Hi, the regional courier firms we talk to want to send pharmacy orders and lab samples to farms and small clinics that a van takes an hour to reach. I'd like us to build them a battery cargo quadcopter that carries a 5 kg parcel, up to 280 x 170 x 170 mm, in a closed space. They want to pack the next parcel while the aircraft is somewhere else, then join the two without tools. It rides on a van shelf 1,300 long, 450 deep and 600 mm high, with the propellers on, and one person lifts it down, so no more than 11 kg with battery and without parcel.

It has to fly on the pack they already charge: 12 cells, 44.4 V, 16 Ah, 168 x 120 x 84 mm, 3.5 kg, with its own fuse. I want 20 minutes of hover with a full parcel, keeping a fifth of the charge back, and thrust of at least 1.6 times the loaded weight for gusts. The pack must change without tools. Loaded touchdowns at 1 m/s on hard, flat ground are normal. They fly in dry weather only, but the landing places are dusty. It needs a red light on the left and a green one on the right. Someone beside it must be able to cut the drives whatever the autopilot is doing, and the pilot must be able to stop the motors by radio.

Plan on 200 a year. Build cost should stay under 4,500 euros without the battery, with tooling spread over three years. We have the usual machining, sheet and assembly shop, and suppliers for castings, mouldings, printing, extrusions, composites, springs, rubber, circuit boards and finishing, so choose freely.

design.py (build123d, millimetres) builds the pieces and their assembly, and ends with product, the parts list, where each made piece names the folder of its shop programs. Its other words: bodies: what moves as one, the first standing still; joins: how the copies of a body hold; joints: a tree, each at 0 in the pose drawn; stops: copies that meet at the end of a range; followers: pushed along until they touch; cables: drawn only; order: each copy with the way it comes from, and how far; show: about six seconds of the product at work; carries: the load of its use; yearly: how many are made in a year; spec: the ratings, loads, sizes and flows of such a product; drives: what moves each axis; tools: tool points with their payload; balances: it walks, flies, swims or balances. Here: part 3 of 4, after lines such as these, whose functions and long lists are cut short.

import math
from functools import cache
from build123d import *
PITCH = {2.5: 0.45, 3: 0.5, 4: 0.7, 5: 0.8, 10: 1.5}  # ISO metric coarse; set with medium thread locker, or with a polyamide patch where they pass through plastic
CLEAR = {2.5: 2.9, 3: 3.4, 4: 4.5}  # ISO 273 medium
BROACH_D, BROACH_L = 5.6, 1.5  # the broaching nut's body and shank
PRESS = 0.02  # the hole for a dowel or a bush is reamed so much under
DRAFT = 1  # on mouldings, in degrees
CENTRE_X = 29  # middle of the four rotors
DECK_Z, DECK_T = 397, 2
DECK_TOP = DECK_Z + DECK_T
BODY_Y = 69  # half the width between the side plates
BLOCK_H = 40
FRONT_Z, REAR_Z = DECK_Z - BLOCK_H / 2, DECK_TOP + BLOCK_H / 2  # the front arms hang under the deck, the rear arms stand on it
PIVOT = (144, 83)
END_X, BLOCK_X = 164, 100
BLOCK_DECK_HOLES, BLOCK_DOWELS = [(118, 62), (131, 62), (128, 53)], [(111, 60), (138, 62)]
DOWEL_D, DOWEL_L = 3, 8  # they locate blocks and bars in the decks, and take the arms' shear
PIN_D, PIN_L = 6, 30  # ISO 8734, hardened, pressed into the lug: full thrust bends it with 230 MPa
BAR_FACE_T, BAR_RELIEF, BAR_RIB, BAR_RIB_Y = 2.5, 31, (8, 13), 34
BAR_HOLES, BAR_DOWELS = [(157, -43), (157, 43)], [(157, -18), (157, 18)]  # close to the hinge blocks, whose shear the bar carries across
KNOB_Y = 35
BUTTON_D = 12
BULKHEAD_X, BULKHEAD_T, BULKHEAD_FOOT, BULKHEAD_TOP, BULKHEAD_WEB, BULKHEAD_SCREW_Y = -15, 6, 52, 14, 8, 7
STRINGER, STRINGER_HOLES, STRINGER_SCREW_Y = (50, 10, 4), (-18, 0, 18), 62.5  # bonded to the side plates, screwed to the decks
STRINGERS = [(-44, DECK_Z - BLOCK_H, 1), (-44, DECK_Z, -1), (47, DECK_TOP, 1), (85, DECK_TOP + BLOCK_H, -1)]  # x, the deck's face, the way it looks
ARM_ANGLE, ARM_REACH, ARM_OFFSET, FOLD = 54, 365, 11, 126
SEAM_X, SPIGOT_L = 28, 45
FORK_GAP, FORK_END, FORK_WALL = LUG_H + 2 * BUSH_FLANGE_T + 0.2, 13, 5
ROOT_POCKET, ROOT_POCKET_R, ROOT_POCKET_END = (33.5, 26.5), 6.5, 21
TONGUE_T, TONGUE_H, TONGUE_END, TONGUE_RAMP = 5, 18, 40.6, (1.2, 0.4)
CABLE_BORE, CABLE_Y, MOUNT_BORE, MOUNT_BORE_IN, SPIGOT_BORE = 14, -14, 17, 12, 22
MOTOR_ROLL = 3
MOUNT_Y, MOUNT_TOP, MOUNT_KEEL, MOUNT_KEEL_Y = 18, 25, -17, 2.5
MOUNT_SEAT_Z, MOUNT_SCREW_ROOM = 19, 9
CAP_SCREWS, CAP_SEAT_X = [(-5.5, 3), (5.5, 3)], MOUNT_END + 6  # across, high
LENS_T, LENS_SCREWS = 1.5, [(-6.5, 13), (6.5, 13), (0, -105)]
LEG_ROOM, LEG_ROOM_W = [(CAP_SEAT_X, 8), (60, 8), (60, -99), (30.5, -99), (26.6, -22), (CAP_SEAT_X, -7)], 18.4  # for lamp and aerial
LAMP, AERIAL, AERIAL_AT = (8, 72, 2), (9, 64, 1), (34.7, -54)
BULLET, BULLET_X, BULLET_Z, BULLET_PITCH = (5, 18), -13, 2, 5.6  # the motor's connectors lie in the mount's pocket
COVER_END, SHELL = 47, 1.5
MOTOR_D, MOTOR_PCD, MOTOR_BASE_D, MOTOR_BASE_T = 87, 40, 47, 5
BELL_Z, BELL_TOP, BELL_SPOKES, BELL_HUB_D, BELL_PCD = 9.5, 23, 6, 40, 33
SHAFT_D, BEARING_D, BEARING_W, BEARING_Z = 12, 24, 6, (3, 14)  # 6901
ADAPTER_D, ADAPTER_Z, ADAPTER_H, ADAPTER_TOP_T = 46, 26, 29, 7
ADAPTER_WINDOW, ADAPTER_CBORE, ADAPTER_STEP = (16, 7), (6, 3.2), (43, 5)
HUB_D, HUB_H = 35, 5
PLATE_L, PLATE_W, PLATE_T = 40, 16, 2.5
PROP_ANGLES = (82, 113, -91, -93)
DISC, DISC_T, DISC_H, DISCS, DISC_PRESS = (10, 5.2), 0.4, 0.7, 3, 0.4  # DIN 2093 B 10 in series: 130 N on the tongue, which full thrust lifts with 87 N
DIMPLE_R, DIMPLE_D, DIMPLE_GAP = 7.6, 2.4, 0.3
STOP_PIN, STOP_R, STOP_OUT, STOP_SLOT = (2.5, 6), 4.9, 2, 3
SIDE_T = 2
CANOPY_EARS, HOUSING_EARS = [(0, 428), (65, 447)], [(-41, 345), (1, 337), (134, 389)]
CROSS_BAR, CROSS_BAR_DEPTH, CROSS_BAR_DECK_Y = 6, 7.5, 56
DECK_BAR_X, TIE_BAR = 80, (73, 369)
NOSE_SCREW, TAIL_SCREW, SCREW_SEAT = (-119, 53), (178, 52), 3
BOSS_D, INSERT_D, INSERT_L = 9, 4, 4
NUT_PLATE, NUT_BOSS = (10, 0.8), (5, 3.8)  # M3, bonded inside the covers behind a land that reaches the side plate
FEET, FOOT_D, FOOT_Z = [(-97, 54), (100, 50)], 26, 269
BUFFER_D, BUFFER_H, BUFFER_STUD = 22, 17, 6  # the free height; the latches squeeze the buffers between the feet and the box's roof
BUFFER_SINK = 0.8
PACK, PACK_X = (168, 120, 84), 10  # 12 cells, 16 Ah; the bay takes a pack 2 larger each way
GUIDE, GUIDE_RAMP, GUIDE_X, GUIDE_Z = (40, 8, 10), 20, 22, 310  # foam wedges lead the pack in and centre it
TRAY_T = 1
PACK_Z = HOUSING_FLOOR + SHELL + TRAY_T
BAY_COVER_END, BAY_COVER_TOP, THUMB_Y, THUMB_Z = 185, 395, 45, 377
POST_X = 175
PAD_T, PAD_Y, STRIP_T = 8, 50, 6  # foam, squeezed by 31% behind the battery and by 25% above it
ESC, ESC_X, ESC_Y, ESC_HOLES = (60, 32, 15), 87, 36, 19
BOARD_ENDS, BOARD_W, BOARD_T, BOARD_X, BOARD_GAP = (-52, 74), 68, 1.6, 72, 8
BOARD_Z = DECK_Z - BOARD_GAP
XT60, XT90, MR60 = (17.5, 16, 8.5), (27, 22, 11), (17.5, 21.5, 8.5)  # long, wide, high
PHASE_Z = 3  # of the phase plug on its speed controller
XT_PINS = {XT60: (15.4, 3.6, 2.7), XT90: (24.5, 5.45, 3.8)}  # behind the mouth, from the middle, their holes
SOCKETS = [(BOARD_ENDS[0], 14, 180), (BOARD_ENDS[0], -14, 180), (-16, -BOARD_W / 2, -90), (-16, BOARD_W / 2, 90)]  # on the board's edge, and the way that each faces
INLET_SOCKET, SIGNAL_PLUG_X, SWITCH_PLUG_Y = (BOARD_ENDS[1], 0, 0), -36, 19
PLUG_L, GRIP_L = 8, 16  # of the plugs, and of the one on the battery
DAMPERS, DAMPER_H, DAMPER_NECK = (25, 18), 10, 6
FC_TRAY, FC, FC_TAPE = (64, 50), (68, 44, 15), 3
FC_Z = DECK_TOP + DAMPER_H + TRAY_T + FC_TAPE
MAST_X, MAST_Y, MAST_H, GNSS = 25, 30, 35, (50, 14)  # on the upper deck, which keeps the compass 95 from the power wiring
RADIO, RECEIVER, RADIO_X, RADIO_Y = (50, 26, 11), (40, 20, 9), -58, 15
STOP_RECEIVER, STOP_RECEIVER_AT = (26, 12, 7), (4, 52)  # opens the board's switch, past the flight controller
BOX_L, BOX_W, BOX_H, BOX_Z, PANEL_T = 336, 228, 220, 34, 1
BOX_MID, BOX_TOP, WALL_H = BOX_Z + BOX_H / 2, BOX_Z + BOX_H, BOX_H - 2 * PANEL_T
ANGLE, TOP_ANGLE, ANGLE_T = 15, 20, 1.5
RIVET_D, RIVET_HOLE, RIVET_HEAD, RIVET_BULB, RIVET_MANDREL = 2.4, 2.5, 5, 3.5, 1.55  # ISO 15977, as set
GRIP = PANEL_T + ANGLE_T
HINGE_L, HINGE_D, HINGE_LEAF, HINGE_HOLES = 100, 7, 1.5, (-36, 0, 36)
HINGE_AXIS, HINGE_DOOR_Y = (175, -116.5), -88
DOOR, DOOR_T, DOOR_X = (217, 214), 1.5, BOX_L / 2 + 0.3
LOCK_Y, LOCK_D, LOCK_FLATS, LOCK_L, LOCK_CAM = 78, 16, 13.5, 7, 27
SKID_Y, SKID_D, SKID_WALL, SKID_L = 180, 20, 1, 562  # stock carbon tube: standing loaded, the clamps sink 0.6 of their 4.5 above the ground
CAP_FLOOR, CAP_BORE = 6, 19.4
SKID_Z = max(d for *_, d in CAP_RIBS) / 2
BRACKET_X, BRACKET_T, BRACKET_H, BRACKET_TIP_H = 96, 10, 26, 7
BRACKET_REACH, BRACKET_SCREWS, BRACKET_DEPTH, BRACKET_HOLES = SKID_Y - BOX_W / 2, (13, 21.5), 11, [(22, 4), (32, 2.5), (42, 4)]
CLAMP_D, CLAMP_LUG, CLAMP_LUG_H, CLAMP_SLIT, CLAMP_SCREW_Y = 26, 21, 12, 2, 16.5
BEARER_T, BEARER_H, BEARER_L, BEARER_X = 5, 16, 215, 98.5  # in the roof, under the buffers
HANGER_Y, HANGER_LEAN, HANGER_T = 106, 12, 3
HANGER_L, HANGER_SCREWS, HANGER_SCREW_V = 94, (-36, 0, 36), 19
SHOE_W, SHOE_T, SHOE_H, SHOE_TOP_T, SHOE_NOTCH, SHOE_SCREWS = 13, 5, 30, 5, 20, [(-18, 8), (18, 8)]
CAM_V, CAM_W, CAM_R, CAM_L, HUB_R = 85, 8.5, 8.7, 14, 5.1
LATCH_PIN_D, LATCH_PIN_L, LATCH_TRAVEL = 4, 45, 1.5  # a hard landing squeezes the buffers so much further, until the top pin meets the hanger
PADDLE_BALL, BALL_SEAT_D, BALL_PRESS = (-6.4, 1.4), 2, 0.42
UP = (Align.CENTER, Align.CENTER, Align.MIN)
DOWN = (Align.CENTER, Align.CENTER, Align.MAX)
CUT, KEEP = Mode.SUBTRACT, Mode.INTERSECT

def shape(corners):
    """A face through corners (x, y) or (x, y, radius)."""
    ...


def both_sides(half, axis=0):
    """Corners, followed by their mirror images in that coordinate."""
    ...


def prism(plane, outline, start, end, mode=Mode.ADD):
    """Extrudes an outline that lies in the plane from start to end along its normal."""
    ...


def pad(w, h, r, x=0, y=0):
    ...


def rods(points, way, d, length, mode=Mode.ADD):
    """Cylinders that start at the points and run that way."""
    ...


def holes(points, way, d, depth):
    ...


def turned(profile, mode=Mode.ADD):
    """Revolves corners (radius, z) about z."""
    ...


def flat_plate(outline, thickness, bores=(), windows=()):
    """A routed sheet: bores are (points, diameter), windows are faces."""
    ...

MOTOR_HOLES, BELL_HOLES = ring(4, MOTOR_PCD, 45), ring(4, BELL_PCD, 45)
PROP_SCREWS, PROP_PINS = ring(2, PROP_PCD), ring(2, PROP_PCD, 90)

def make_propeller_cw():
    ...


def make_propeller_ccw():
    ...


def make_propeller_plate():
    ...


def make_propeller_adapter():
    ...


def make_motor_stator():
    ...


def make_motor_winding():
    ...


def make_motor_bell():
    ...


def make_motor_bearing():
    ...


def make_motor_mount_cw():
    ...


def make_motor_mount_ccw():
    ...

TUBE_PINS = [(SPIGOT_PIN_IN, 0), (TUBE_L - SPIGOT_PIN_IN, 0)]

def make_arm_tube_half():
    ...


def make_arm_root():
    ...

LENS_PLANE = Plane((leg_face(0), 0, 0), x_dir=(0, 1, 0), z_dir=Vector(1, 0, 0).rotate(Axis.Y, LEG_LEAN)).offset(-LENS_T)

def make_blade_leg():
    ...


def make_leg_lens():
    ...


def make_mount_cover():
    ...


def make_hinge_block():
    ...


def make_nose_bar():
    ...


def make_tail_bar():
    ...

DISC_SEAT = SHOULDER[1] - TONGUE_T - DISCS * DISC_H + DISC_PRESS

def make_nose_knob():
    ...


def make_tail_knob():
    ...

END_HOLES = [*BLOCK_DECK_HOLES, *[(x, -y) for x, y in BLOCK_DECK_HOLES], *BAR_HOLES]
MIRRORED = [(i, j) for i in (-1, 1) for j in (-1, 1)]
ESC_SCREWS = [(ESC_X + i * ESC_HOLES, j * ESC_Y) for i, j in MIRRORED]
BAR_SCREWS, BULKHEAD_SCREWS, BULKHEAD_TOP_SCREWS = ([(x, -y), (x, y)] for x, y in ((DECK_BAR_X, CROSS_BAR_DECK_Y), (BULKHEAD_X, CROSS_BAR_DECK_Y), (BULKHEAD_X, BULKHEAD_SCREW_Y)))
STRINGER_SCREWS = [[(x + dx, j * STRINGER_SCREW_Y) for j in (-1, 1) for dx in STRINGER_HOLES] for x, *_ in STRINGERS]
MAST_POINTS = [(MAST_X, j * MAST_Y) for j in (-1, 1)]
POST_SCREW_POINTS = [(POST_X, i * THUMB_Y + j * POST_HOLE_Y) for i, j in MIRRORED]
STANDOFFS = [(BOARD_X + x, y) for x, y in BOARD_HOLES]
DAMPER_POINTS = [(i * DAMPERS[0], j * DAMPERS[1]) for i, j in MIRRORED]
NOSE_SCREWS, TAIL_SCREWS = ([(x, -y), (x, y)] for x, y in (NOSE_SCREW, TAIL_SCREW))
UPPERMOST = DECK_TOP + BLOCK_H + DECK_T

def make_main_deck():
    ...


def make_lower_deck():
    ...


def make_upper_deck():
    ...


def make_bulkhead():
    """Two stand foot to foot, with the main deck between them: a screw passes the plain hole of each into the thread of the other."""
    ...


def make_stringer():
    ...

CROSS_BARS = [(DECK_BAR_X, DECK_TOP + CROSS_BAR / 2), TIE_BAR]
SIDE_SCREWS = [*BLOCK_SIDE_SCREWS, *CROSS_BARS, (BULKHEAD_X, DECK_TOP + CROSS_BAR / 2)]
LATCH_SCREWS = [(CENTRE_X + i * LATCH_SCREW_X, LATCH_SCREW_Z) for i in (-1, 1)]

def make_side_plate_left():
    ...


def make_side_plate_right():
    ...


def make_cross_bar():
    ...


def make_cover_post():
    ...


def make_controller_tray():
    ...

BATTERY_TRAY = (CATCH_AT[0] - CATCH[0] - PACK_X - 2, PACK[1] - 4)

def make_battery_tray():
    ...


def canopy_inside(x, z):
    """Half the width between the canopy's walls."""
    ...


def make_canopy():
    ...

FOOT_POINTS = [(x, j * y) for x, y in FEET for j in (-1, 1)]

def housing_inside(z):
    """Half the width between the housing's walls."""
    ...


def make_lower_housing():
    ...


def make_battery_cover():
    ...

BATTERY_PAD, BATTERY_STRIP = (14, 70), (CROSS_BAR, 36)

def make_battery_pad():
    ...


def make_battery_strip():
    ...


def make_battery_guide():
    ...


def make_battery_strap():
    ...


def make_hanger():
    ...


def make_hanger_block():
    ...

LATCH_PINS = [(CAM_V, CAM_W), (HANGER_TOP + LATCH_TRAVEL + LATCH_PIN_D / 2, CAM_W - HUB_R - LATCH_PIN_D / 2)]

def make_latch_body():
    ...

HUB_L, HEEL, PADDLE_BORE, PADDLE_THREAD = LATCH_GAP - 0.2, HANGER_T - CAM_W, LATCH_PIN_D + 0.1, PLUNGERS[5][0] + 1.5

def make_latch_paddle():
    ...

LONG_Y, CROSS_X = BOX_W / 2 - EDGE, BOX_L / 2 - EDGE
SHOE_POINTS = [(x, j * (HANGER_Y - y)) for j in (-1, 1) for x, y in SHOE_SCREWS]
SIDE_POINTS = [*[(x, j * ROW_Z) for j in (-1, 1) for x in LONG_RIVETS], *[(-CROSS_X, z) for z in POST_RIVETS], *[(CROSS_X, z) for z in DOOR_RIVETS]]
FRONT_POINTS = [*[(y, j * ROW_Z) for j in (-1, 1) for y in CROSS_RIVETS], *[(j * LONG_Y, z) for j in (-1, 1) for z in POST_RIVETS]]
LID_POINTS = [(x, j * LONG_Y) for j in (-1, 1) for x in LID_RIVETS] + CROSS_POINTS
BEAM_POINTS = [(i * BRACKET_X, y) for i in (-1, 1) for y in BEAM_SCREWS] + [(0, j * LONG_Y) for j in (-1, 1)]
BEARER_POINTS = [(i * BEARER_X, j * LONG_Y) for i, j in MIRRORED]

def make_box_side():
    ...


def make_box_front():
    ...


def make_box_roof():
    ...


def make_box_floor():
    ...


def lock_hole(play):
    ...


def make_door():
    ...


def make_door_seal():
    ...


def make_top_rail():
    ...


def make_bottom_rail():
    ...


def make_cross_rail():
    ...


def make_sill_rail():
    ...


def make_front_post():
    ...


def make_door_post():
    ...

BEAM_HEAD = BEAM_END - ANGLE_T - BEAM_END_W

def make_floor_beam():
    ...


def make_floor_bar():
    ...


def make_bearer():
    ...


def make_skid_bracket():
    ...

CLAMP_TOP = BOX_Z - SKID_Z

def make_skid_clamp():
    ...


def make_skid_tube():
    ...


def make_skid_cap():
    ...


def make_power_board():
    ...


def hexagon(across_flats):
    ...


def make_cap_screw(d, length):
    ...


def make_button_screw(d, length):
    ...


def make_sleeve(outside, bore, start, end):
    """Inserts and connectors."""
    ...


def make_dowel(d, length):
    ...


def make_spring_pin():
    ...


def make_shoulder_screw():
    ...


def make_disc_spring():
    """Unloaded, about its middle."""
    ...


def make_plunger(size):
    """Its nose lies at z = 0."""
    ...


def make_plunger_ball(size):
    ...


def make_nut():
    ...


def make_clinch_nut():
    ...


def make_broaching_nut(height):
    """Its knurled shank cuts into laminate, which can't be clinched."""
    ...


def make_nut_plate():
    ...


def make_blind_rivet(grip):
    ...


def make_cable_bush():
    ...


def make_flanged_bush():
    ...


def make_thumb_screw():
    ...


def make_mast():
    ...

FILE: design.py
@cache
def make_rubber_buffer():
    sole = BOX_TOP - FOOT_Z - BUFFER_SINK
    top = sole + BUFFER_H
    with BuildPart() as buffer:
        turned([(0, sole), (BUFFER_D / 2 + 2, sole), (BUFFER_D / 2 + 2, BOX_TOP - FOOT_Z + 3, 1), (BUFFER_D / 2 - 2, -7, 3), (BUFFER_D / 2, 0), (BUFFER_D / 2 - 0.5, top),
                (2, top), (2, BUFFER_STUD - 0.5), (0, BUFFER_STUD - 0.5)])
    return buffer.part


@cache
def make_damper():
    top, r = DAMPER_H + TRAY_T, DAMPER_NECK / 2
    with BuildPart() as damper:
        turned([(1.5, -DECK_T - 1.5), (r, -DECK_T - 1.5), (r + 1, -DECK_T), (r, -DECK_T), (r, 0), (r + 1.5, 0), (r + 4, DAMPER_H / 2, 5), (r + 1.5, DAMPER_H), (r, DAMPER_H), (r, top), (r + 1, top), (r, top + 1.5), (1.5, top + 1.5)])
    return damper.part


@cache
def make_case(size, r=2):
    """Radios, battery and flight controller."""
    with BuildPart() as case:
        Box(*size, align=UP)
        fillet(case.edges().filter_by(Axis.Z), r)
        chamfer(case.edges().group_by(Axis.Z)[-1], r / 2)
    return case.part


@cache
def make_flight_controller():
    with BuildPart() as unit:
        add(make_case(FC, 4))
        Box(FC[0] - 30, FC[1] - 8, FC_TAPE, align=DOWN)  # its foam tape
        with Locations((0, 0, FC[2])), GridLocations(13, 30, 4, 2):
            Box(10, 4.2, 4, align=DOWN, mode=CUT)  # JST GH sockets
    return unit.part


@cache
def make_speed_controller():
    with BuildPart() as unit:
        Box(*ESC, align=UP)
        with Locations((0, 0, ESC[2])), GridLocations(1, 4, 1, 7):
            Box(ESC[0] - 8, 2.4, 4, align=DOWN, mode=CUT)  # fins
        holes([(i * ESC_HOLES, 0, 0) for i in (-1, 1)], (0, 0, 1), 3, 5.5)
        prism(Plane.YZ, Pos(0, PHASE_Z) * shape(plug_nose(MR60)), ESC[0] / 2 - PLUG_L, ESC[0] / 2, CUT)
    return unit.part


@cache
def make_satellite_receiver():
    with BuildPart() as unit:
        turned([(0, 0), (GNSS[0] / 2, 0), (GNSS[0] / 2, GNSS[1], 5), (0, GNSS[1])])
        prism(Plane.XY, pad(10, 2 * MAST_Y + 9, 4), 0, 2)
        holes([(0, j * MAST_Y, 0) for j in (-1, 1)], (0, 0, 1), CLEAR[3], 2)
    return unit.part


@cache
def make_socket(size):
    """An XT socket on the board's edge, with its mouth at x = 0."""
    (long, wide, high), (back, aside, hole) = size, XT_PINS[size]
    with BuildPart() as socket:
        prism(Plane.YZ, both_sides([(wide / 2, 0), (wide / 2, high)]), -long, 0)
        prism(Plane.YZ, plug_nose(size), -8, 0, CUT)
        rods([(-back, j * aside, 0) for j in (-1, 1)], (0, 0, -1), hole - 0.3, BOARD_T + 1)
    return socket.part


def plug_nose(size):
    _, wide, high = size
    return [(1 - wide / 2, 1), (wide / 2 - 3, 1), (wide / 2 - 1, 3), (wide / 2 - 1, high - 3), (wide / 2 - 3, high - 1), (1 - wide / 2, high - 1)]


@cache
def make_plug(size, length=PLUG_L):
    _, wide, high = size
    with BuildPart() as plug:
        prism(Plane.YZ, pad(wide, high, 1, 0, high / 2), 0, length)
        prism(Plane.YZ, offset(shape(plug_nose(size)), PRESS, kind=Kind.INTERSECTION, mode=Mode.PRIVATE), -7.5, 0)
    return plug.part


@cache
def make_safety_button():
    with BuildPart() as button:
        turned([(0, -16), (BUTTON_D / 2, -16), (BUTTON_D / 2, 0), (7, 0), (7, 1), (6.3, 1.6), (4.5, 1.6), (4.5, 1.2), (0, 1.2)])
    return button.part


@cache
def make_panel_nut(d, across_flats):
    with BuildPart() as nut:
        prism(Plane.XY, hexagon(across_flats), 0, 2.5)
        holes([(0, 0, 0)], (0, 0, 1), d, 2.5)
    return nut.part


@cache
def make_aerial():
    return flat_plate(pad(*AERIAL[:2], 1), AERIAL[2])


@cache
def make_lamp():
    wide, long, high = LAMP
    with BuildPart() as strip:
        Box(wide, long, 0.5, align=UP)
        with GridLocations(1, long / 6, 1, 6):
            Box(5, 5, high, align=UP)
    return strip.part


def hinge_knuckles(which, play=0):
    """Five knuckles: the even ones belong to the box's leaf."""
    step = HINGE_L / 5
    return [(-HINGE_L / 2 + k * step + (0.15 if k else 0) - play, -HINGE_L / 2 + (k + 1) * step - (0.15 if k < 4 else 0) + play) for k in range(which, 5, 2)]


@cache
def make_hinge_box_leaf():
    y = -BOX_W / 2 - HINGE_AXIS[1]
    with BuildPart() as leaf:
        prism(Plane.XY, [(CROSS_X - HINGE_AXIS[0] - 5, y), (-HINGE_D / 2 - 0.5, y), (-HINGE_D / 2 - 0.5, y - HINGE_LEAF), (CROSS_X - HINGE_AXIS[0] - 5, y - HINGE_LEAF)], -HINGE_L / 2, HINGE_L / 2)
        for start, end in hinge_knuckles(0):
            prism(Plane.XY, [(-HINGE_D, y), (0, y), (0, y - HINGE_LEAF), (-HINGE_D, y - HINGE_LEAF)], start, end)
            rods([(0, 0, start)], (0, 0, 1), HINGE_D, end - start)
        rods([(0, 0, -HINGE_L / 2)], (0, 0, 1), 3, HINGE_L)
        holes([(CROSS_X - HINGE_AXIS[0], y, z) for z in HINGE_HOLES], (0, -1, 0), RIVET_HOLE, HINGE_LEAF)
    return leaf.part


@cache
def make_hinge_door_leaf():
    x, y = DOOR_X + DOOR_T - HINGE_AXIS[0], HINGE_DOOR_Y - HINGE_AXIS[1]
    with BuildPart() as leaf:
        prism(Plane.XY, [(x, 5), (x + HINGE_LEAF, 5), (x + HINGE_LEAF, y + 6), (x, y + 6)], -HINGE_L / 2, HINGE_L / 2)
        for start, end in hinge_knuckles(1):
            prism(Plane.XY, [(x, 5), (-2, 1.5), (0, 2.5), (x + HINGE_LEAF, 6.5)], start, end)
            rods([(0, 0, start)], (0, 0, 1), HINGE_D, end - start)
        holes([(0, 0, -HINGE_L / 2)], (0, 0, 1), 3.1, HINGE_L)
        holes([(x, y, z) for z in HINGE_HOLES], (1, 0, 0), CLEAR[3], HINGE_LEAF)
    return leaf.part


@cache
def make_lock_barrel():
    with BuildPart() as barrel:
        prism(Plane.XY, lock_hole(0), -LOCK_L, 0)
        turned([(0, 0), (9.5, 0), (9.5, 1.2), (8.7, 2), (0, 2)])
        holes([(0, 0, 2)], (0, 0, -1), 9.1, LOCK_L + 2)
    return barrel.part


@cache
def make_lock_plug():
    with BuildPart() as plug:
        turned([(0, -LOCK_L - 0.1), (4.5, -LOCK_L - 0.1), (4.5, 2.1), (6.5, 2.1), (6.5, 4), (0, 4)])
        prism(Plane.XZ, both_sides([(6, 4), (11, 8, 2), (11, 14, 3)]), -1.5, 1.5)
        with Locations((0, 0, -LOCK_L - 0.1)):
            Box(5, 5, 2, align=DOWN)
    return plug.part


@cache
def make_lock_cam():
    root, tip = -LOCK_L - 0.1, BOX_L / 2 - PANEL_T - ANGLE_T - DOOR_X - DOOR_T
    with BuildPart() as cam:
        prism(Plane.XZ, [(-6, root), (12, root), (15, tip), (LOCK_CAM, tip), (LOCK_CAM, tip - 2), (16, tip - 2), (13, root - 2), (-6, root - 2)], -5, 5)
        for j in (-1, 1):  # ramps that draw the door onto its seal
            prism(Plane.YZ, [(j * 5, tip), (j * 1.5, tip), (j * 5, tip - 1.5)], 17, LOCK_CAM, CUT)
        with Locations((0, 0, root)):
            Box(5, 5, 2, align=DOWN, mode=CUT)
        prism(Plane.XY, hexagon(8), root - 5, root - 2)
    return cam.part


# ================================================================ where everything lies
def facing(point, way, across=None):
    """A place whose z points that way."""
    return Location(Plane(point, x_dir=across, z_dir=way) if across else Plane(point, z_dir=way))


def on_face(place, points, z=0):
    return [place * Pos(x, y, z) for x, y in points]


FLIP, ABOUT = Rot(180, 0, 0), Rot(0, 0, 180)
ENDS = [Pos(CENTRE_X, 0, FRONT_Z) * ABOUT, Pos(CENTRE_X, 0, REAR_Z)]
ARM_NAMES = ["front left", "front right", "rear left", "rear right"]
HANDS = [1, -1, -1, 1]  # 1: the rotor turns clockwise
CORNERS = [ENDS[k // 2] * (FLIP if hand < 0 else Pos()) for k, hand in enumerate(HANDS)]
ROOTS = [corner * Pos(*PIVOT) * Rot(0, 0, ARM_ANGLE) for corner in CORNERS]
MOUNTS = [root * Pos(ARM_REACH, -ARM_OFFSET) * (FLIP if hand < 0 else Pos()) * Rot(-hand * MOTOR_ROLL, 0, 0) for root, hand in zip(ROOTS, HANDS)]
MOTORS = [mount * Pos(0, 0, MOUNT_TOP) for mount in MOUNTS]
BELLS = [motor * Rot(0, 0, angle) for motor, angle in zip(MOTORS, PROP_ANGLES)]
HUBS = [bell * Pos(0, 0, ADAPTER_Z + ADAPTER_H) for bell in BELLS]
KNOBS = [corner * facing((END_X + TONGUE_T, KNOB_Y, 0), (1, 0, 0), (0, 0, 1)) for corner in CORNERS]
TUBES = [root * Pos(SEAM_X, -ARM_OFFSET) for root in ROOTS]
LENSES = [mount * Location(LENS_PLANE) for mount in MOUNTS[:2]]
LAMP_WALL = Vector(LEG_ROOM[3]), Vector(LEG_ROOM[4])
LAMP_AT = Pos((LAMP_WALL[0].X + LAMP_WALL[1].X) / 2, 0, (LAMP_WALL[0].Y + LAMP_WALL[1].Y) / 2) * facing((0, 0, 0), (LAMP_WALL[1].Y - LAMP_WALL[0].Y, 0, LAMP_WALL[0].X - LAMP_WALL[1].X), (0, 1, 0))
OUTER_DECKS = [ENDS[0] * FLIP * Pos(0, 0, BLOCK_H / 2), ENDS[1] * Pos(0, 0, BLOCK_H / 2)]
ESC_FACES = [Pos(CENTRE_X, 0, DECK_Z) * Rot(0, 180, 0), Pos(CENTRE_X, 0, DECK_TOP)]
BOARD_AT = Pos(BOARD_X, 0, BOARD_Z) * FLIP
SOCKET_PLACES = [BOARD_AT * Pos(x, y, BOARD_T) * Rot(0, 0, angle) for x, y, angle in (*SOCKETS, INLET_SOCKET)]
LEANS = [Pos(CENTRE_X, 0, 0) * turn * Pos(0, -HANGER_Y, BOX_TOP) * Rot(90 - HANGER_LEAN, 0, 0) for turn in (Pos(), ABOUT)]
PADDLES = [lean * Pos(0, CAM_V, CAM_W) for lean in LEANS]
PLUNGER_PLACES = {"Knob": [knob * Pos(DIMPLE_R, 0, -DIMPLE_GAP) for knob in KNOBS], "Fold": [root * facing((FORK_END, 0, 0), (-1, 0, 0), (0, 0, 1)) for root in ROOTS],
                  "Latch": [paddle * facing((HUB_L / 2, *PADDLE_BALL), (1, 0, 0)) for paddle in PADDLES]}
DOOR_AT = facing((DOOR_X, 0, BOX_MID), (1, 0, 0), (0, 1, 0))
LOCK_AT = DOOR_AT * Pos(LOCK_Y, 0, DOOR_T)
BUTTON_AT = facing((CENTRE_X + END_X, 0, REAR_Z), (1, 0, 0))
BRACKETS = [facing((i * BRACKET_X, j * BOX_W / 2, BOX_Z), (j, 0, 0), (0, j, 0)) for j in (-1, 1) for i in (-1, 1)]
CLAMPS = [bracket * Pos(BRACKET_REACH, -CLAMP_TOP) for bracket in BRACKETS]
HINGE_POINTS = [(CROSS_X, z) for z in HINGE_HOLES]
INNER_X, INNER_Y, INNER_Z = BOX_L / 2 - PANEL_T, BOX_W / 2 - PANEL_T, BOX_H / 2 - PANEL_T


def on_sides(points, y, z=0):
    """Screws that face outward on the left, then on the right."""
    return [facing((x, j * y, z + h), (0, j, 0)) for j in (-1, 1) for x, h in points]


def nut_plates(ears, inside):
    return [facing((x, j * inside(x, z), z), (0, j, 0)) for j in (-1, 1) for x, z in ears]


def through_deck(points, face, way):
    """Screws that pass a deck to that face of it, which looks that way."""
    return [facing((x, y, face - way * DECK_T), (0, 0, -way)) for x, y in points]


def heel(point, y_leg, z_leg):
    return facing(point, z_leg, Vector(y_leg).cross(Vector(z_leg)))


PLACES = {
    # rotors
    "Propeller CW": [HUBS[0], HUBS[3]], "Propeller CCW": [HUBS[1], HUBS[2]],
    "Propeller plate": [hub * Pos(0, 0, HUB_H) for hub in HUBS],
    "Propeller screw": [p for hub in HUBS for p in on_face(hub, PROP_SCREWS, HUB_H + PLATE_T)],
    "Drive pin": [p for hub in HUBS for p in on_face(hub, PROP_PINS, HUB_H - 10.2)],
    "Propeller adapter": [bell * Pos(0, 0, ADAPTER_Z) for bell in BELLS],
    "Adapter screw": [p for hub in HUBS for p in on_face(hub, BELL_HOLES, -ADAPTER_CBORE[1])],
    "Motor bell": BELLS, "Motor stator": MOTORS, "Motor winding": MOTORS,
    "Motor bearing": [motor * Pos(0, 0, z) for motor in MOTORS for z in BEARING_Z],
    "Motor screw": [p * FLIP for mount in MOUNTS for p in on_face(mount, MOTOR_HOLES, MOUNT_SEAT_Z)],
    # arms
    "Motor mount CW": [MOUNTS[0], MOUNTS[3]], "Motor mount CCW": [MOUNTS[1], MOUNTS[2]],

    "Arm tube half": [tube * turn for tube in TUBES for turn in (Pos(), FLIP)], "Arm root": ROOTS,
    "Spigot pin": [Pos(p.position) for tube in TUBES for p in on_face(tube, TUBE_PINS)],
    "Motor connector": [mount * facing((BULLET_X, i * BULLET_PITCH, BULLET_Z), (1, 0, 0)) for mount in MOUNTS for i in (-1, 0, 1)],
    "Cable bush": [root * facing((ROOT_POCKET_END, CABLE_Y, 0), (1, 0, 0), (0, 1, 0)) for root in ROOTS],
    "Blade leg": MOUNTS[:2], "Leg lens": LENSES, "Mount cover": MOUNTS[2:],
    "Lamp": [mount * LAMP_AT for mount in MOUNTS[:2]], "Aerial": [mount * facing((AERIAL_AT[0], -LEG_ROOM_W / 2, AERIAL_AT[1]), (0, 1, 0), (1, 0, 0)) for mount in MOUNTS[:2]],
    "Lens insert": [p for lens in LENSES for p in on_face(lens, LENS_SCREWS)], "Lens screw": [p for lens in LENSES for p in on_face(lens, LENS_SCREWS, LENS_T)],
    "Leg screw": [mount * facing((CAP_SEAT_X, y, z), (1, 0, 0)) for mount in MOUNTS for y, z in CAP_SCREWS],
    "Fold pin": [Pos(root.position) * Pos(0, 0, -PIN_L / 2) for root in ROOTS],
    "Fold bush": [Pos(root.position) * turn * Pos(0, 0, -FORK_GAP / 2) for root in ROOTS for turn in (Pos(), FLIP)],
    "Nose knob": KNOBS[:2], "Tail knob": KNOBS[2:], "Knob screw": [knob * Pos(0, 0, -TONGUE_T) for knob in KNOBS],
    "Disc spring": [knob * Pos(0, 0, DISC_SEAT - DISC_PRESS / 2 + (k + 0.5) * DISC_H) * (FLIP if k % 2 else Pos()) for knob in KNOBS for k in range(DISCS)],
    "Stop pin": [knob * Pos(0, STOP_R, STOP_OUT - TONGUE_T - STOP_PIN[1]) for knob in KNOBS],
    **{f"{kind} plunger": places for kind, places in PLUNGER_PLACES.items()},
    "Knob ball": PLUNGER_PLACES["Knob"], "Fold ball": PLUNGER_PLACES["Fold"], "Latch ball": [place * Pos(0, 0, -BALL_PRESS) for place in PLUNGER_PLACES["Latch"]],
    # frame
    "Main deck": [Pos(0, 0, DECK_Z)], "Lower deck": OUTER_DECKS[:1], "Upper deck": OUTER_DECKS[1:], "Hinge block": CORNERS, "Nose bar": ENDS[:1], "Tail bar": ENDS[1:],
    "Block dowel": [corner * Pos(x, y) * turn * Pos(0, 0, BLOCK_H / 2 + DECK_T - DOWEL_L) for corner in CORNERS for x, y in BLOCK_DOWELS for turn in (Pos(), FLIP)],
    "Bar dowel": [end * Pos(x, y) * turn * Pos(0, 0, BLOCK_H / 2 + DECK_T - DOWEL_L) for end in ENDS for x, y in BAR_DOWELS for turn in (Pos(), FLIP)],
    "Bulkhead": [Pos(BULKHEAD_X, 0, DECK_Z + DECK_T / 2) * turn * facing((-BULKHEAD_T / 2, 0, DECK_T / 2), (1, 0, 0), (0, 1, 0)) for turn in (FLIP, Pos())],
    "Bulkhead screw": [facing((x, y, DECK_Z + DECK_T / 2 + way * (DECK_T / 2 + CROSS_BAR)), (0, 0, way)) for (x, y), way in zip(BULKHEAD_SCREWS, (1, -1))],
    "Stringer": [Pos(x, 0, face + way * STRINGER[2] / 2) * turn * Pos(0, BODY_Y - STRINGER[1] / 2) for turn in (ABOUT, Pos()) for x, face, way in STRINGERS],
    "Stringer screw": [p for points, (_, face, way) in zip(STRINGER_SCREWS, STRINGERS) for p in through_deck(points, face, way)],
    "Bulkhead top screw": [p for _, face, way in (STRINGERS[0], STRINGERS[3]) for p in through_deck(BULKHEAD_TOP_SCREWS, face, way)],
    "Deck screw": [*[p for face in ESC_FACES for p in on_face(face * FLIP, END_HOLES, DECK_T)], *[p for deck in OUTER_DECKS for p in on_face(deck, END_HOLES, DECK_T)]],
    "Cross bar": [Pos(x, 0, z) for x, z in CROSS_BARS], "Cross bar screw": [Pos(x, y, DECK_Z) * FLIP for x, y in BAR_SCREWS],
    "Cover post": [Pos(POST_X, j * THUMB_Y, DECK_Z) for j in (-1, 1)], "Post screw": on_face(Pos(), POST_SCREW_POINTS, DECK_TOP),
    "Side plate left": [Pos(0, -BODY_Y) * Rot(90, 0, 0)], "Side plate right": [ABOUT * Pos(0, -BODY_Y) * Rot(90, 0, 0)],
    "Side screw": on_sides(SIDE_SCREWS, BODY_Y + SIDE_T),
    # covers
    "Canopy": [Pos()], "Lower housing": [Pos()], "Battery cover": [Pos()],
    "Canopy nut": nut_plates(CANOPY_EARS, lambda x, z: canopy_inside(x, z + NUT_PLATE[0] / 2)), "Canopy screw": on_sides(CANOPY_EARS, BODY_Y + SIDE_T),
    "Housing nut": nut_plates(HOUSING_EARS, lambda x, z: housing_inside(z - NUT_PLATE[0] / 2)), "Housing screw": on_sides(HOUSING_EARS, BODY_Y + SIDE_T),
    "Nose nut": [Pos(x, y, DECK_Z) * FLIP for x, y in NOSE_SCREWS], "Nose screw": on_face(Pos(), NOSE_SCREWS, DECK_TOP + SCREW_SEAT),
    "Tail nut": through_deck(TAIL_SCREWS, UPPERMOST, 1), "Tail screw": on_face(Pos(), TAIL_SCREWS, UPPERMOST + SCREW_SEAT),
    "Foot insert": [Pos(x, y, FOOT_Z) * FLIP for x, y in FOOT_POINTS], "Rubber buffer": on_face(Pos(), FOOT_POINTS, FOOT_Z),
    "Battery tray": [Pos(PACK_X + 1 + BATTERY_TRAY[0] / 2, 0, PACK_Z - TRAY_T)], "Battery": [Pos(PACK_X + PACK[0] / 2, 0, PACK_Z)],
    "Battery pad": [facing((BAY_COVER_END - SHELL, j * PAD_Y, PACK_Z + PACK[2] / 2), (-1, 0, 0), (0, 1, 0)) for j in (-1, 1)],
    "Battery strip": [Pos(TIE_BAR[0], j * BATTERY_STRIP[1], TIE_BAR[1] - CROSS_BAR / 2 - STRIP_T) for j in (-1, 1)], "Battery strap": [Pos()],
    "Battery guide": [Pos(GUIDE_X, j * housing_inside(GUIDE_Z), GUIDE_Z) * Rot(90 + j * (90 - DRAFT), 0, 0) for j in (-1, 1)],
    "Thumb screw": [facing((BAY_COVER_END, j * THUMB_Y, THUMB_Z), (1, 0, 0)) for j in (-1, 1)],
    # electrics
    "Speed controller": [face * Pos(ESC_X, j * ESC_Y) for face in ESC_FACES for j in (-1, 1)],
    "Phase plug": [face * Pos(ESC_X + ESC[0] / 2, j * ESC_Y, PHASE_Z) for face in ESC_FACES for j in (-1, 1)],
    "Controller screw": [p for face in ESC_FACES for p in on_face(face * FLIP, ESC_SCREWS, DECK_T)],
    "Power board": [BOARD_AT], "Board standoff": [Pos(x, y, DECK_Z) * FLIP for x, y in STANDOFFS], "Board screw": [Pos(x, y, BOARD_Z - BOARD_T) * FLIP for x, y in STANDOFFS],
    "Motor socket": SOCKET_PLACES[:4], "Motor plug": SOCKET_PLACES[:4], "Battery socket": SOCKET_PLACES[4:], "Battery plug": SOCKET_PLACES[4:],
    "Damper": on_face(Pos(CENTRE_X, 0), DAMPER_POINTS, DECK_TOP), "Controller tray": [Pos(CENTRE_X, 0, DECK_TOP + DAMPER_H)], "Flight controller": [Pos(CENTRE_X, 0, FC_Z)],
    "Mast": on_face(Pos(), MAST_POINTS, UPPERMOST), "Satellite receiver": [Pos(MAST_X, 0, UPPERMOST + MAST_H)],
    "Mast screw": [*through_deck(MAST_POINTS, UPPERMOST, 1), *on_face(Pos(), MAST_POINTS, UPPERMOST + MAST_H + 2)],
    "Telemetry radio": [Pos(RADIO_X, -RADIO_Y, DECK_TOP)], "Control receiver": [Pos(RADIO_X, RADIO_Y, DECK_TOP)],
    "Stop receiver": [Pos(*STOP_RECEIVER_AT, DECK_TOP)],
    "Safety button": [BUTTON_AT], "Button nut": [BUTTON_AT * FLIP * Pos(0, 0, BAR_FACE_T)],
    # hangers
    "Hanger": [LEANS[0] * Pos(-CENTRE_X, 0), LEANS[1] * Pos(CENTRE_X, 0, HANGER_T) * Rot(0, 180, 0)],
    "Hanger screw": [p for lean, x in zip(LEANS, (-CENTRE_X, CENTRE_X)) for p in on_face(lean, [(x + dx, HANGER_SCREW_V) for dx in HANGER_SCREWS], HANGER_T)],
    "Hanger block": [turn * Pos(0, -HANGER_Y, BOX_TOP) for turn in (Pos(), ABOUT)], "Block screw": on_face(Pos(), SHOE_POINTS, BOX_TOP + SHOE_T),
    "Rail nut": [Pos(x, y, BOX_TOP - PANEL_T - ANGLE_T) * FLIP for x, y in SHOE_POINTS],
    "Latch body": [Pos(CENTRE_X, 0) * turn for turn in (ABOUT, Pos())], "Latch screw": [p * FLIP for p in on_sides(LATCH_SCREWS, BODY_Y)], "Latch paddle": PADDLES,
    "Latch pin": [lean * facing((-LATCH_PIN_L / 2, v, w), (1, 0, 0)) for lean in LEANS for v, w in LATCH_PINS],
    # box
    "Box floor": [Pos(0, 0, BOX_Z)], "Box roof": [Pos(0, 0, BOX_TOP - PANEL_T)],
    "Box side": [Pos(0, y, BOX_MID) * Rot(90, 0, 0) for y in (-INNER_Y, BOX_W / 2)], "Box front": [facing((-BOX_L / 2, 0, BOX_MID), (1, 0, 0), (0, 1, 0))],
    "Bottom rail": [heel((0, j * INNER_Y, BOX_MID - INNER_Z), (0, -j, 0), (0, 0, 1)) for j in (-1, 1)],
    "Top rail": [heel((0, j * INNER_Y, BOX_MID + INNER_Z), (0, -j, 0), (0, 0, -1)) for j in (-1, 1)],
    "Cross rail": [heel((i * INNER_X, 0, BOX_MID + k * INNER_Z), (-i, 0, 0), (0, 0, -k)) for i, k in MIRRORED if (i, k) != (1, -1)],
    "Sill rail": [heel((INNER_X, 0, BOX_MID - INNER_Z), (-1, 0, 0), (0, 0, 1))],
    "Front post": [heel((-BOX_L / 2, j * BOX_W / 2, BOX_MID), (0, -j, 0), (1, 0, 0)) for j in (-1, 1)],
    "Door post": [heel((BOX_L / 2, j * BOX_W / 2, BOX_MID), (0, -j, 0), (-1, 0, 0)) for j in (-1, 1)],
    "Floor beam": [facing((i * BRACKET_X, 0, BOX_Z), (1, 0, 0), (0, 1, 0)) for i in (-1, 1)], "Floor bar": [facing((0, 0, BOX_Z), (1, 0, 0), (0, 1, 0))],
    "Bearer": [facing((i * BEARER_X, 0, BOX_TOP), (1, 0, 0), (0, -1, 0)) for i in (-1, 1)], "Bearer screw": on_face(Pos(), BEARER_POINTS, BOX_TOP),
    "Floor rivet": [Pos(x, y, BOX_Z) * FLIP for x, y in LID_POINTS], "Beam screw": [Pos(x, y, BOX_Z) * FLIP for x, y in BEAM_POINTS], "Roof rivet": on_face(Pos(), LID_POINTS, BOX_TOP),
    "Wall rivet": [*on_sides([p for p in SIDE_POINTS if p not in HINGE_POINTS], BOX_W / 2, BOX_MID), *on_sides(HINGE_POINTS, BOX_W / 2, BOX_MID)[3:],
                   *[facing((-BOX_L / 2, y, BOX_MID + z), (-1, 0, 0)) for y, z in FRONT_POINTS]],
    "Hinge box leaf": [Pos(*HINGE_AXIS, BOX_MID)], "Hinge door leaf": [Pos(*HINGE_AXIS, BOX_MID)], "Hinge rivet": on_sides(HINGE_POINTS, BOX_W / 2 + HINGE_LEAF, BOX_MID)[:3],
    "Door": [DOOR_AT], "Door seal": [facing((INNER_X, 0, BOX_MID), (1, 0, 0), (0, 1, 0))],
    "Door screw": on_face(DOOR_AT, [(HINGE_DOOR_Y, z) for z in HINGE_HOLES], DOOR_T + HINGE_LEAF), "Door nut": [p * FLIP for p in on_face(DOOR_AT, [(HINGE_DOOR_Y, z) for z in HINGE_HOLES])],
    "Door lock barrel": [LOCK_AT], "Door lock plug": [LOCK_AT], "Door lock cam": [LOCK_AT], "Door lock nut": [LOCK_AT * FLIP * Pos(0, 0, DOOR_T)],
    # skids
    "Skid bracket": BRACKETS, "Bracket screw": [bracket * facing((BEAM_HEAD - BOX_W / 2, z, 0), (-1, 0, 0)) for bracket in BRACKETS for z in BRACKET_SCREWS],
    "Skid clamp": CLAMPS, "Clamp screw": [clamp * facing((-CLAMP_SCREW_Y, -CLAMP_LUG_H / 2, 0), (0, -1, 0)) for clamp in CLAMPS],
    "Skid screw": [bracket * facing((BRACKET_REACH, BRACKET_TIP_H, 0), (0, 1, 0)) for bracket in BRACKETS],
    "Skid tube": [facing((0, j * SKID_Y, SKID_Z), (1, 0, 0)) for j in (-1, 1)],
    "Skid cap": [facing((i * (SKID_L / 2 + CAP_FLOOR), j * SKID_Y, SKID_Z), (-i, 0, 0)) for j, i in MIRRORED],
}

if __name__ == "__main__":
    assembly = Compound(children=[
        *[place * make_propeller_cw() for place in PLACES["Propeller CW"]],  # Propeller CW
        *[place * make_propeller_ccw() for place in PLACES["Propeller CCW"]],  # Propeller CCW
        *[place * make_propeller_plate() for place in PLACES["Propeller plate"]],  # Propeller plate
        *[place * make_button_screw(3, 14) for place in PLACES["Propeller screw"]],  # Propeller screw
        *[place * make_dowel(3, 10) for place in PLACES["Drive pin"]],  # Drive pin
        *[place * make_propeller_adapter() for place in PLACES["Propeller adapter"]],  # Propeller adapter
        *[place * make_cap_screw(3, 30) for place in PLACES["Adapter screw"]],  # Adapter screw
        *[place * make_motor_bell() for place in PLACES["Motor bell"]],  # Motor bell
        *[place * make_motor_stator() for place in PLACES["Motor stator"]],  # Motor stator
        *[place * make_motor_winding() for place in PLACES["Motor winding"]],  # Motor winding
        *[place * make_motor_bearing() for place in PLACES["Motor bearing"]],  # Motor bearing
        *[place * make_cap_screw(4, 10) for place in PLACES["Motor screw"]],  # Motor screw
        *[place * make_motor_mount_cw() for place in PLACES["Motor mount CW"]],  # Motor mount CW
        *[place * make_motor_mount_ccw() for place in PLACES["Motor mount CCW"]],  # Motor mount CCW
        *[place * make_arm_tube_half() for place in PLACES["Arm tube half"]],  # Arm tube half
        *[place * make_spring_pin() for place in PLACES["Spigot pin"]],  # Spigot pin
        *[place * make_sleeve(BULLET[0], 0, 0, BULLET[1]) for place in PLACES["Motor connector"]],  # Motor connector
        *[place * make_arm_root() for place in PLACES["Arm root"]],  # Arm root
        *[place * make_cable_bush() for place in PLACES["Cable bush"]],  # Cable bush
        *[place * make_blade_leg() for place in PLACES["Blade leg"]],  # Blade leg
        *[place * make_leg_lens() for place in PLACES["Leg lens"]],  # Leg lens
        *[place * make_mount_cover() for place in PLACES["Mount cover"]],  # Mount cover
        *[place * make_aerial() for place in PLACES["Aerial"]],  # Aerial
        *[place * make_lamp() for place in PLACES["Lamp"]],  # Lamp
        *[place * make_sleeve(INSERT_D, 3, -INSERT_L, 0) for place in PLACES["Lens insert"]],  # Lens insert
        *[place * make_button_screw(3, 6) for place in PLACES["Lens screw"]],  # Lens screw
        *[place * make_cap_screw(3, 12) for place in PLACES["Leg screw"]],  # Leg screw
        *[place * make_dowel(PIN_D, PIN_L) for place in PLACES["Fold pin"]],  # Fold pin
        *[place * make_flanged_bush() for place in PLACES["Fold bush"]],  # Fold bush
        *[place * make_nose_knob() for place in PLACES["Nose knob"]],  # Nose knob
        *[place * make_tail_knob() for place in PLACES["Tail knob"]],  # Tail knob
        *[place * make_shoulder_screw() for place in PLACES["Knob screw"]],  # Knob screw
        *[place * make_disc_spring() for place in PLACES["Disc spring"]],  # Disc spring
        *[place * make_dowel(*STOP_PIN) for place in PLACES["Stop pin"]],  # Stop pin
        *[place * make_plunger(5) for place in PLACES["Knob plunger"]],  # Knob plunger
        *[place * make_plunger_ball(5) for place in PLACES["Knob ball"]],  # Knob ball
        *[place * make_plunger(10) for place in PLACES["Fold plunger"]],  # Fold plunger
        *[place * make_plunger_ball(10) for place in PLACES["Fold ball"]],  # Fold ball
        *[place * make_main_deck() for place in PLACES["Main deck"]],  # Main deck
        *[place * make_lower_deck() for place in PLACES["Lower deck"]],  # Lower deck
        *[place * make_upper_deck() for place in PLACES["Upper deck"]],  # Upper deck
        *[place * make_bulkhead() for place in PLACES["Bulkhead"]],  # Bulkhead
        *[place * make_button_screw(3, 14) for place in PLACES["Bulkhead screw"]],  # Bulkhead screw
        *[place * make_button_screw(3, 8) for place in PLACES["Bulkhead top screw"]],  # Bulkhead top screw
        *[place * make_stringer() for place in PLACES["Stringer"]],  # Stringer
        *[place * make_button_screw(3, 6) for place in PLACES["Stringer screw"]],  # Stringer screw
        *[place * make_dowel(DOWEL_D, DOWEL_L) for place in PLACES["Block dowel"]],  # Block dowel
        *[place * make_dowel(DOWEL_D, DOWEL_L) for place in PLACES["Bar dowel"]],  # Bar dowel
        *[place * make_hinge_block() for place in PLACES["Hinge block"]],  # Hinge block
        *[place * make_nose_bar() for place in PLACES["Nose bar"]],  # Nose bar
        *[place * make_tail_bar() for place in PLACES["Tail bar"]],  # Tail bar
        *[place * make_button_screw(3, 8) for place in PLACES["Deck screw"]],  # Deck screw
        *[place * make_cross_bar() for place in PLACES["Cross bar"]],  # Cross bar
        *[place * make_button_screw(3, 8) for place in PLACES["Cross bar screw"]],  # Cross bar screw
        *[place * make_cover_post() for place in PLACES["Cover post"]],  # Cover post
        *[place * make_button_screw(3, 8) for place in PLACES["Post screw"]],  # Post screw
        *[place * make_side_plate_left() for place in PLACES["Side plate left"]],  # Side plate left
        *[place * make_side_plate_right() for place in PLACES["Side plate right"]],  # Side plate right
        *[place * make_button_screw(3, 8) for place in PLACES["Side screw"]],  # Side screw
        *[place * make_canopy() for place in PLACES["Canopy"]],  # Canopy
        *[place * make_lower_housing() for place in PLACES["Lower housing"]],  # Lower housing
        *[place * make_battery_cover() for place in PLACES["Battery cover"]],  # Battery cover
        *[place * make_nut_plate() for place in PLACES["Canopy nut"]],  # Canopy nut
        *[place * make_button_screw(3, 8) for place in PLACES["Canopy screw"]],  # Canopy screw
        *[place * make_nut_plate() for place in PLACES["Housing nut"]],  # Housing nut
        *[place * make_button_screw(3, 8) for place in PLACES["Housing screw"]],  # Housing screw
        *[place * make_broaching_nut(BROACH_L) for place in PLACES["Nose nut"]],  # Nose nut
        *[place * make_button_screw(3, 8) for place in PLACES["Nose screw"]],  # Nose screw
        *[place * make_broaching_nut(BROACH_L) for place in PLACES["Tail nut"]],  # Tail nut
        *[place * make_button_screw(3, 8) for place in PLACES["Tail screw"]],  # Tail screw
        *[place * make_sleeve(5, 4, -BUFFER_STUD, 0) for place in PLACES["Foot insert"]],  # Foot insert
        *[place * make_rubber_buffer() for place in PLACES["Rubber buffer"]],  # Rubber buffer
        *[place * make_battery_tray() for place in PLACES["Battery tray"]],  # Battery tray
        *[place * make_case(PACK, 6) for place in PLACES["Battery"]],  # Battery
        *[place * make_battery_pad() for place in PLACES["Battery pad"]],  # Battery pad
        *[place * make_battery_strip() for place in PLACES["Battery strip"]],  # Battery strip
        *[place * make_battery_guide() for place in PLACES["Battery guide"]],  # Battery guide
        *[place * make_battery_strap() for place in PLACES["Battery strap"]],  # Battery strap
        *[place * make_thumb_screw() for place in PLACES["Thumb screw"]],  # Thumb screw
        *[place * make_speed_controller() for place in PLACES["Speed controller"]],  # Speed controller
        *[place * make_plug(MR60) for place in PLACES["Phase plug"]],  # Phase plug
        *[place * make_button_screw(3, 6) for place in PLACES["Controller screw"]],  # Controller screw
        *[place * make_power_board() for place in PLACES["Power board"]],  # Power board
        *[place * make_broaching_nut(BOARD_GAP) for place in PLACES["Board standoff"]],  # Board standoff
        *[place * make_button_screw(3, 6) for place in PLACES["Board screw"]],  # Board screw
        *[place * make_socket(XT60) for place in PLACES["Motor socket"]],  # Motor socket
        *[place * make_plug(XT60) for place in PLACES["Motor plug"]],  # Motor plug
        *[place * make_socket(XT90) for place in PLACES["Battery socket"]],  # Battery socket
        *[place * make_plug(XT90, GRIP_L) for place in PLACES["Battery plug"]],  # Battery plug
        *[place * make_damper() for place in PLACES["Damper"]],  # Damper
        *[place * make_controller_tray() for place in PLACES["Controller tray"]],  # Controller tray
        *[place * make_flight_controller() for place in PLACES["Flight controller"]],  # Flight controller
        *[place * make_mast() for place in PLACES["Mast"]],  # Mast
        *[place * make_satellite_receiver() for place in PLACES["Satellite receiver"]],  # Satellite receiver
        *[place * make_button_screw(3, 6) for place in PLACES["Mast screw"]],  # Mast screw
        *[place * make_case(RADIO) for place in PLACES["Telemetry radio"]],  # Telemetry radio
        *[place * make_case(RECEIVER) for place in PLACES["Control receiver"]],  # Control receiver
        *[place * make_case(STOP_RECEIVER) for place in PLACES["Stop receiver"]],  # Stop receiver
        *[place * make_safety_button() for place in PLACES["Safety button"]],  # Safety button
        *[place * make_panel_nut(BUTTON_D, 14) for place in PLACES["Button nut"]],  # Button nut
        *[place * make_hanger() for place in PLACES["Hanger"]],  # Hanger
        *[place * make_button_screw(3, 10) for place in PLACES["Hanger screw"]],  # Hanger screw
        *[place * make_hanger_block() for place in PLACES["Hanger block"]],  # Hanger block
        *[place * make_cap_screw(3, 10) for place in PLACES["Block screw"]],  # Block screw
        *[place * make_clinch_nut() for place in PLACES["Rail nut"]],  # Rail nut
        *[place * make_latch_body() for place in PLACES["Latch body"]],  # Latch body
        *[place * make_button_screw(3, 8) for place in PLACES["Latch screw"]],  # Latch screw
        *[place * make_latch_paddle() for place in PLACES["Latch paddle"]],  # Latch paddle
        *[place * make_plunger(5) for place in PLACES["Latch plunger"]],  # Latch plunger
        *[place * make_plunger_ball(5) for place in PLACES["Latch ball"]],  # Latch ball
        *[place * make_dowel(LATCH_PIN_D, LATCH_PIN_L) for place in PLACES["Latch pin"]],  # Latch pin
        *[place * make_box_floor() for place in PLACES["Box floor"]],  # Box floor
        *[place * make_box_roof() for place in PLACES["Box roof"]],  # Box roof
        *[place * make_box_side() for place in PLACES["Box side"]],  # Box side
        *[place * make_box_front() for place in PLACES["Box front"]],  # Box front
        *[place * make_bottom_rail() for place in PLACES["Bottom rail"]],  # Bottom rail
        *[place * make_top_rail() for place in PLACES["Top rail"]],  # Top rail
        *[place * make_cross_rail() for place in PLACES["Cross rail"]],  # Cross rail
        *[place * make_sill_rail() for place in PLACES["Sill rail"]],  # Sill rail
        *[place * make_front_post() for place in PLACES["Front post"]],  # Front post
        *[place * make_door_post() for place in PLACES["Door post"]],  # Door post
        *[place * make_floor_beam() for place in PLACES["Floor beam"]],  # Floor beam
        *[place * make_floor_bar() for place in PLACES["Floor bar"]],  # Floor bar
        *[place * make_button_screw(2.5, 8) for place in PLACES["Beam screw"]],  # Beam screw
        *[place * make_bearer() for place in PLACES["Bearer"]],  # Bearer
        *[place * make_button_screw(2.5, 8) for place in PLACES["Bearer screw"]],  # Bearer screw
        *[place * make_blind_rivet(GRIP) for place in PLACES["Floor rivet"]],  # Floor rivet
        *[place * make_blind_rivet(GRIP) for place in PLACES["Roof rivet"]],  # Roof rivet
        *[place * make_blind_rivet(GRIP) for place in PLACES["Wall rivet"]],  # Wall rivet
        *[place * make_hinge_box_leaf() for place in PLACES["Hinge box leaf"]],  # Hinge box leaf
        *[place * make_hinge_door_leaf() for place in PLACES["Hinge door leaf"]],  # Hinge door leaf
        *[place * make_blind_rivet(GRIP + HINGE_LEAF) for place in PLACES["Hinge rivet"]],  # Hinge rivet
        *[place * make_door() for place in PLACES["Door"]],  # Door
        *[place * make_door_seal() for place in PLACES["Door seal"]],  # Door seal
        *[place * make_button_screw(3, 8) for place in PLACES["Door screw"]],  # Door screw
        *[place * make_nut() for place in PLACES["Door nut"]],  # Door nut
        *[place * make_lock_barrel() for place in PLACES["Door lock barrel"]],  # Door lock barrel
        *[place * make_lock_plug() for place in PLACES["Door lock plug"]],  # Door lock plug
        *[place * make_lock_cam() for place in PLACES["Door lock cam"]],  # Door lock cam
        *[place * make_panel_nut(LOCK_D, 19) for place in PLACES["Door lock nut"]],  # Door lock nut
        *[place * make_skid_bracket() for place in PLACES["Skid bracket"]],  # Skid bracket
        *[place * make_cap_screw(3, 20) for place in PLACES["Bracket screw"]],  # Bracket screw
        *[place * make_skid_clamp() for place in PLACES["Skid clamp"]],  # Skid clamp
        *[place * make_cap_screw(3, 12) for place in PLACES["Clamp screw"]],  # Clamp screw
        *[place * make_cap_screw(4, 12) for place in PLACES["Skid screw"]],  # Skid screw
        *[place * make_skid_tube() for place in PLACES["Skid tube"]],  # Skid tube
        *[place * make_skid_cap() for place in PLACES["Skid cap"]],  # Skid cap
    ])


# ================================================================ product
def copies(name, *which):
    """Names of a piece's copies: all, or those with these indices."""
    return [f"{name}-{k + 1}" for k in (which or range(len(PLACES[name])))]


def share(name, k, among=4):
    """The copies that belong to the k-th of several like units."""
    each = len(PLACES[name]) // among
    return copies(name, *range(k * each, (k + 1) * each))


def place_of(copy):
    name, _, number = copy.rpartition("-")
    return PLACES[name][int(number) - 1]


def spot(place, *point):
    return [round(v, 3) for v in (place * Pos(*point)).position]


def heading(place, *way):
    return [round(v, 5) + 0 for v in ((place * Pos(*way)).position - place.position).normalized()]


def handed(name, k):
    return f"{name} {'CW' if HANDS[k] > 0 else 'CCW'}-{k // 2 + 1}"


def knob_of(k):
    return f"{('Nose', 'Tail')[k // 2]} knob-{k % 2 + 1}"


def put(names, way=None, travel=30):
    return [{"put": names, "from": list(way), "travel": travel} if way else {"put": names}]


def drive_in(names, travel=20, sign=1):
    """Screws, rivets, inserts and pins go in along their own axes: one step for each direction."""
    ways = {}
    for name in names:
        ways.setdefault(tuple(heading(place_of(name), 0, 0, sign)), []).append(name)
    return [step for way, group in ways.items() for step in put(group, way, travel)]


def built(name, way, travel, *steps):
    return [{"group": name, "steps": sum(steps, [])}, *put([f"@{name}"], way, travel)]


def made(material, finish, *names):
    return {name: {"folder": name.lower().replace(" ", "_"), "material": material, "finish": finish} for name in names}


def standard(size, finish, *names):
    return {name: {"bought": size, "finish": finish} for name in names}


def unit(name, material, finish, grams, *threads):
    return {"bought": name, "material": material, "finish": finish, "grams": grams, **({"threads": list(threads)} if threads else {})}


def thread(male, d, start, end, pitch=None):
    return {"male": male, "d": d, "pitch": pitch or PITCH[d], "from": list(start), "to": list(end)}


ALLOY, STRONG_ALLOY, CARBON, BLACK, STEEL = "aluminium 6061-T6", "aluminium 7075-T6", "phenolic laminate", "#1c1c1e anodised", "blackened steel"
MOTOR = "brushless outrunner motor 8108, 100 KV, 12S, 25 A, 36 slots, 42 poles, two 6901 bearings"
HINGE, LOCK = "corner hinge 100 long, pin 3, black", "quarter-turn cam lock 16 x 7 with wing knob, cranked cam 27"
RIVETS = {**dict.fromkeys(("Floor rivet", "Roof rivet", "Wall rivet"), "2.4 x 6, dome, aluminium, grip 2 to 4"), "Hinge rivet": "2.4 x 8, dome, aluminium, grip 4 to 6"}
BUTTON = "stop switch: 12 mm push button, latching, 24 V 2 A, sealed"
PLUNGER = {5: "ball plunger M5 x 12, slot, blackened, heavy spring, 15 to 21 N", 10: "ball plunger M10 x 19, slot, blackened, heavy spring, 57 to 104 N"}

PIECES = {
    **made("aluminium 5052-H32", "#2e2d2c paint", "Arm tube half"),
    **made(ALLOY, BLACK, "Propeller adapter", "Motor mount CW", "Motor mount CCW", "Nose bar", "Tail bar", "Latch body", "Latch paddle", "Skid clamp"),

    **made(STRONG_ALLOY, BLACK, "Arm root", "Hinge block"), **made(ALLOY, "#6a6a68 anodised", "Propeller plate"), **made(ALLOY, "#e0402a anodised", "Nose knob", "Tail knob"),
    **made(ALLOY, "aluminium", "Cross bar", "Bulkhead", "Stringer", "Cover post", "Hanger block", "Floor bar", "Bearer", "Skid bracket"), **made(STRONG_ALLOY, "aluminium", "Floor beam"),
    **made("aluminium 6063-T6", "aluminium", "Top rail", "Bottom rail", "Cross rail", "Sill rail", "Front post", "Door post"),
    **made(CARBON, "#333335 plastic", "Main deck", "Lower deck", "Upper deck", "Side plate left", "Side plate right", "Controller tray", "Battery tray", "Hanger", "Box floor", "Box roof", "Box side", "Box front", "Door"),
    **made("ASA", "#2f2e32 plastic", "Canopy", "Lower housing"), **made("PA12", "#1c1c1e plastic", "Blade leg", "Mount cover"), **made("PA12", "#deded8 paint", "Battery cover"),
    **made("acrylic", "#2a1a14 plastic", "Leg lens"), **made("foam", "black foam", "Battery pad", "Battery strip", "Battery guide", "Door seal"), **made("rubber EPDM", "#3c3e3c rubber", "Skid cap"), **made("FR4", "green", "Power board"),
    **{f"Propeller {hand}": unit(f"carbon propeller 28 x 9.2, {hand}, balanced, bore 10, four holes on 23", "carbon fibre laminate", "#4a4a48 plastic", 90) for hand in ("CW", "CCW")},
    "Skid tube": unit(f"roll-wrapped carbon tube {SKID_D} x {SKID_D - 2 * SKID_WALL}, cut to {SKID_L}", "carbon fibre laminate", "#333335 plastic", 52),
    "Motor stator": unit(MOTOR, "aluminium, electrical steel", BLACK, 92, *[thread(False, 4, (x, y, 0), (x, y, MOTOR_BASE_T)) for x, y in MOTOR_HOLES]),
    "Motor winding": unit(MOTOR, "copper", "#d9622b paint", 52), "Motor bearing": unit(MOTOR, "bearing steel", "steel", 10),
    "Motor bell": unit(MOTOR, "aluminium, steel, neodymium", BLACK, 86, *[thread(False, 3, (x, y, ADAPTER_Z + 2), (x, y, BELL_TOP - 1)) for x, y in BELL_HOLES]),
    "Battery": unit("lithium polymer battery 12S, 44.4 V, 16 Ah, 10 C, with protection board, 150 A fuse and thermistor", "lithium polymer cells", "#c9cbcc plastic", 3500),
    "Speed controller": unit("brushless speed controller 60 A, 12S, sensorless, with MR60 socket", "aluminium, FR4", BLACK, 62, *[thread(False, 3, (i * ESC_HOLES, 0, 0), (i * ESC_HOLES, 0, 5)) for i in (-1, 1)]),
    "Flight controller": unit("flight controller 5 V 2.5 W, with gyroscopes, accelerometers and barometer, on foam tape", "ABS, FR4", "#e07a1e plastic", 40),
    "Satellite receiver": unit("satellite receiver with compass 5 V 0.5 W", "ABS, FR4", "black plastic", 32),
    "Telemetry radio": unit("telemetry radio 915 MHz 5 V 1 W", "ABS, FR4", "#2a4a8a plastic", 20), "Control receiver": unit("radio control receiver 2.4 GHz 5 V 0.5 W", "ABS, FR4", "black plastic", 12),
    "Stop receiver": unit("coded stop receiver 434 MHz 5 V 0.1 W, -100 dBm, with built-in aerial and 1 mW pocket transmitter", "ABS, FR4", "black plastic", 3),
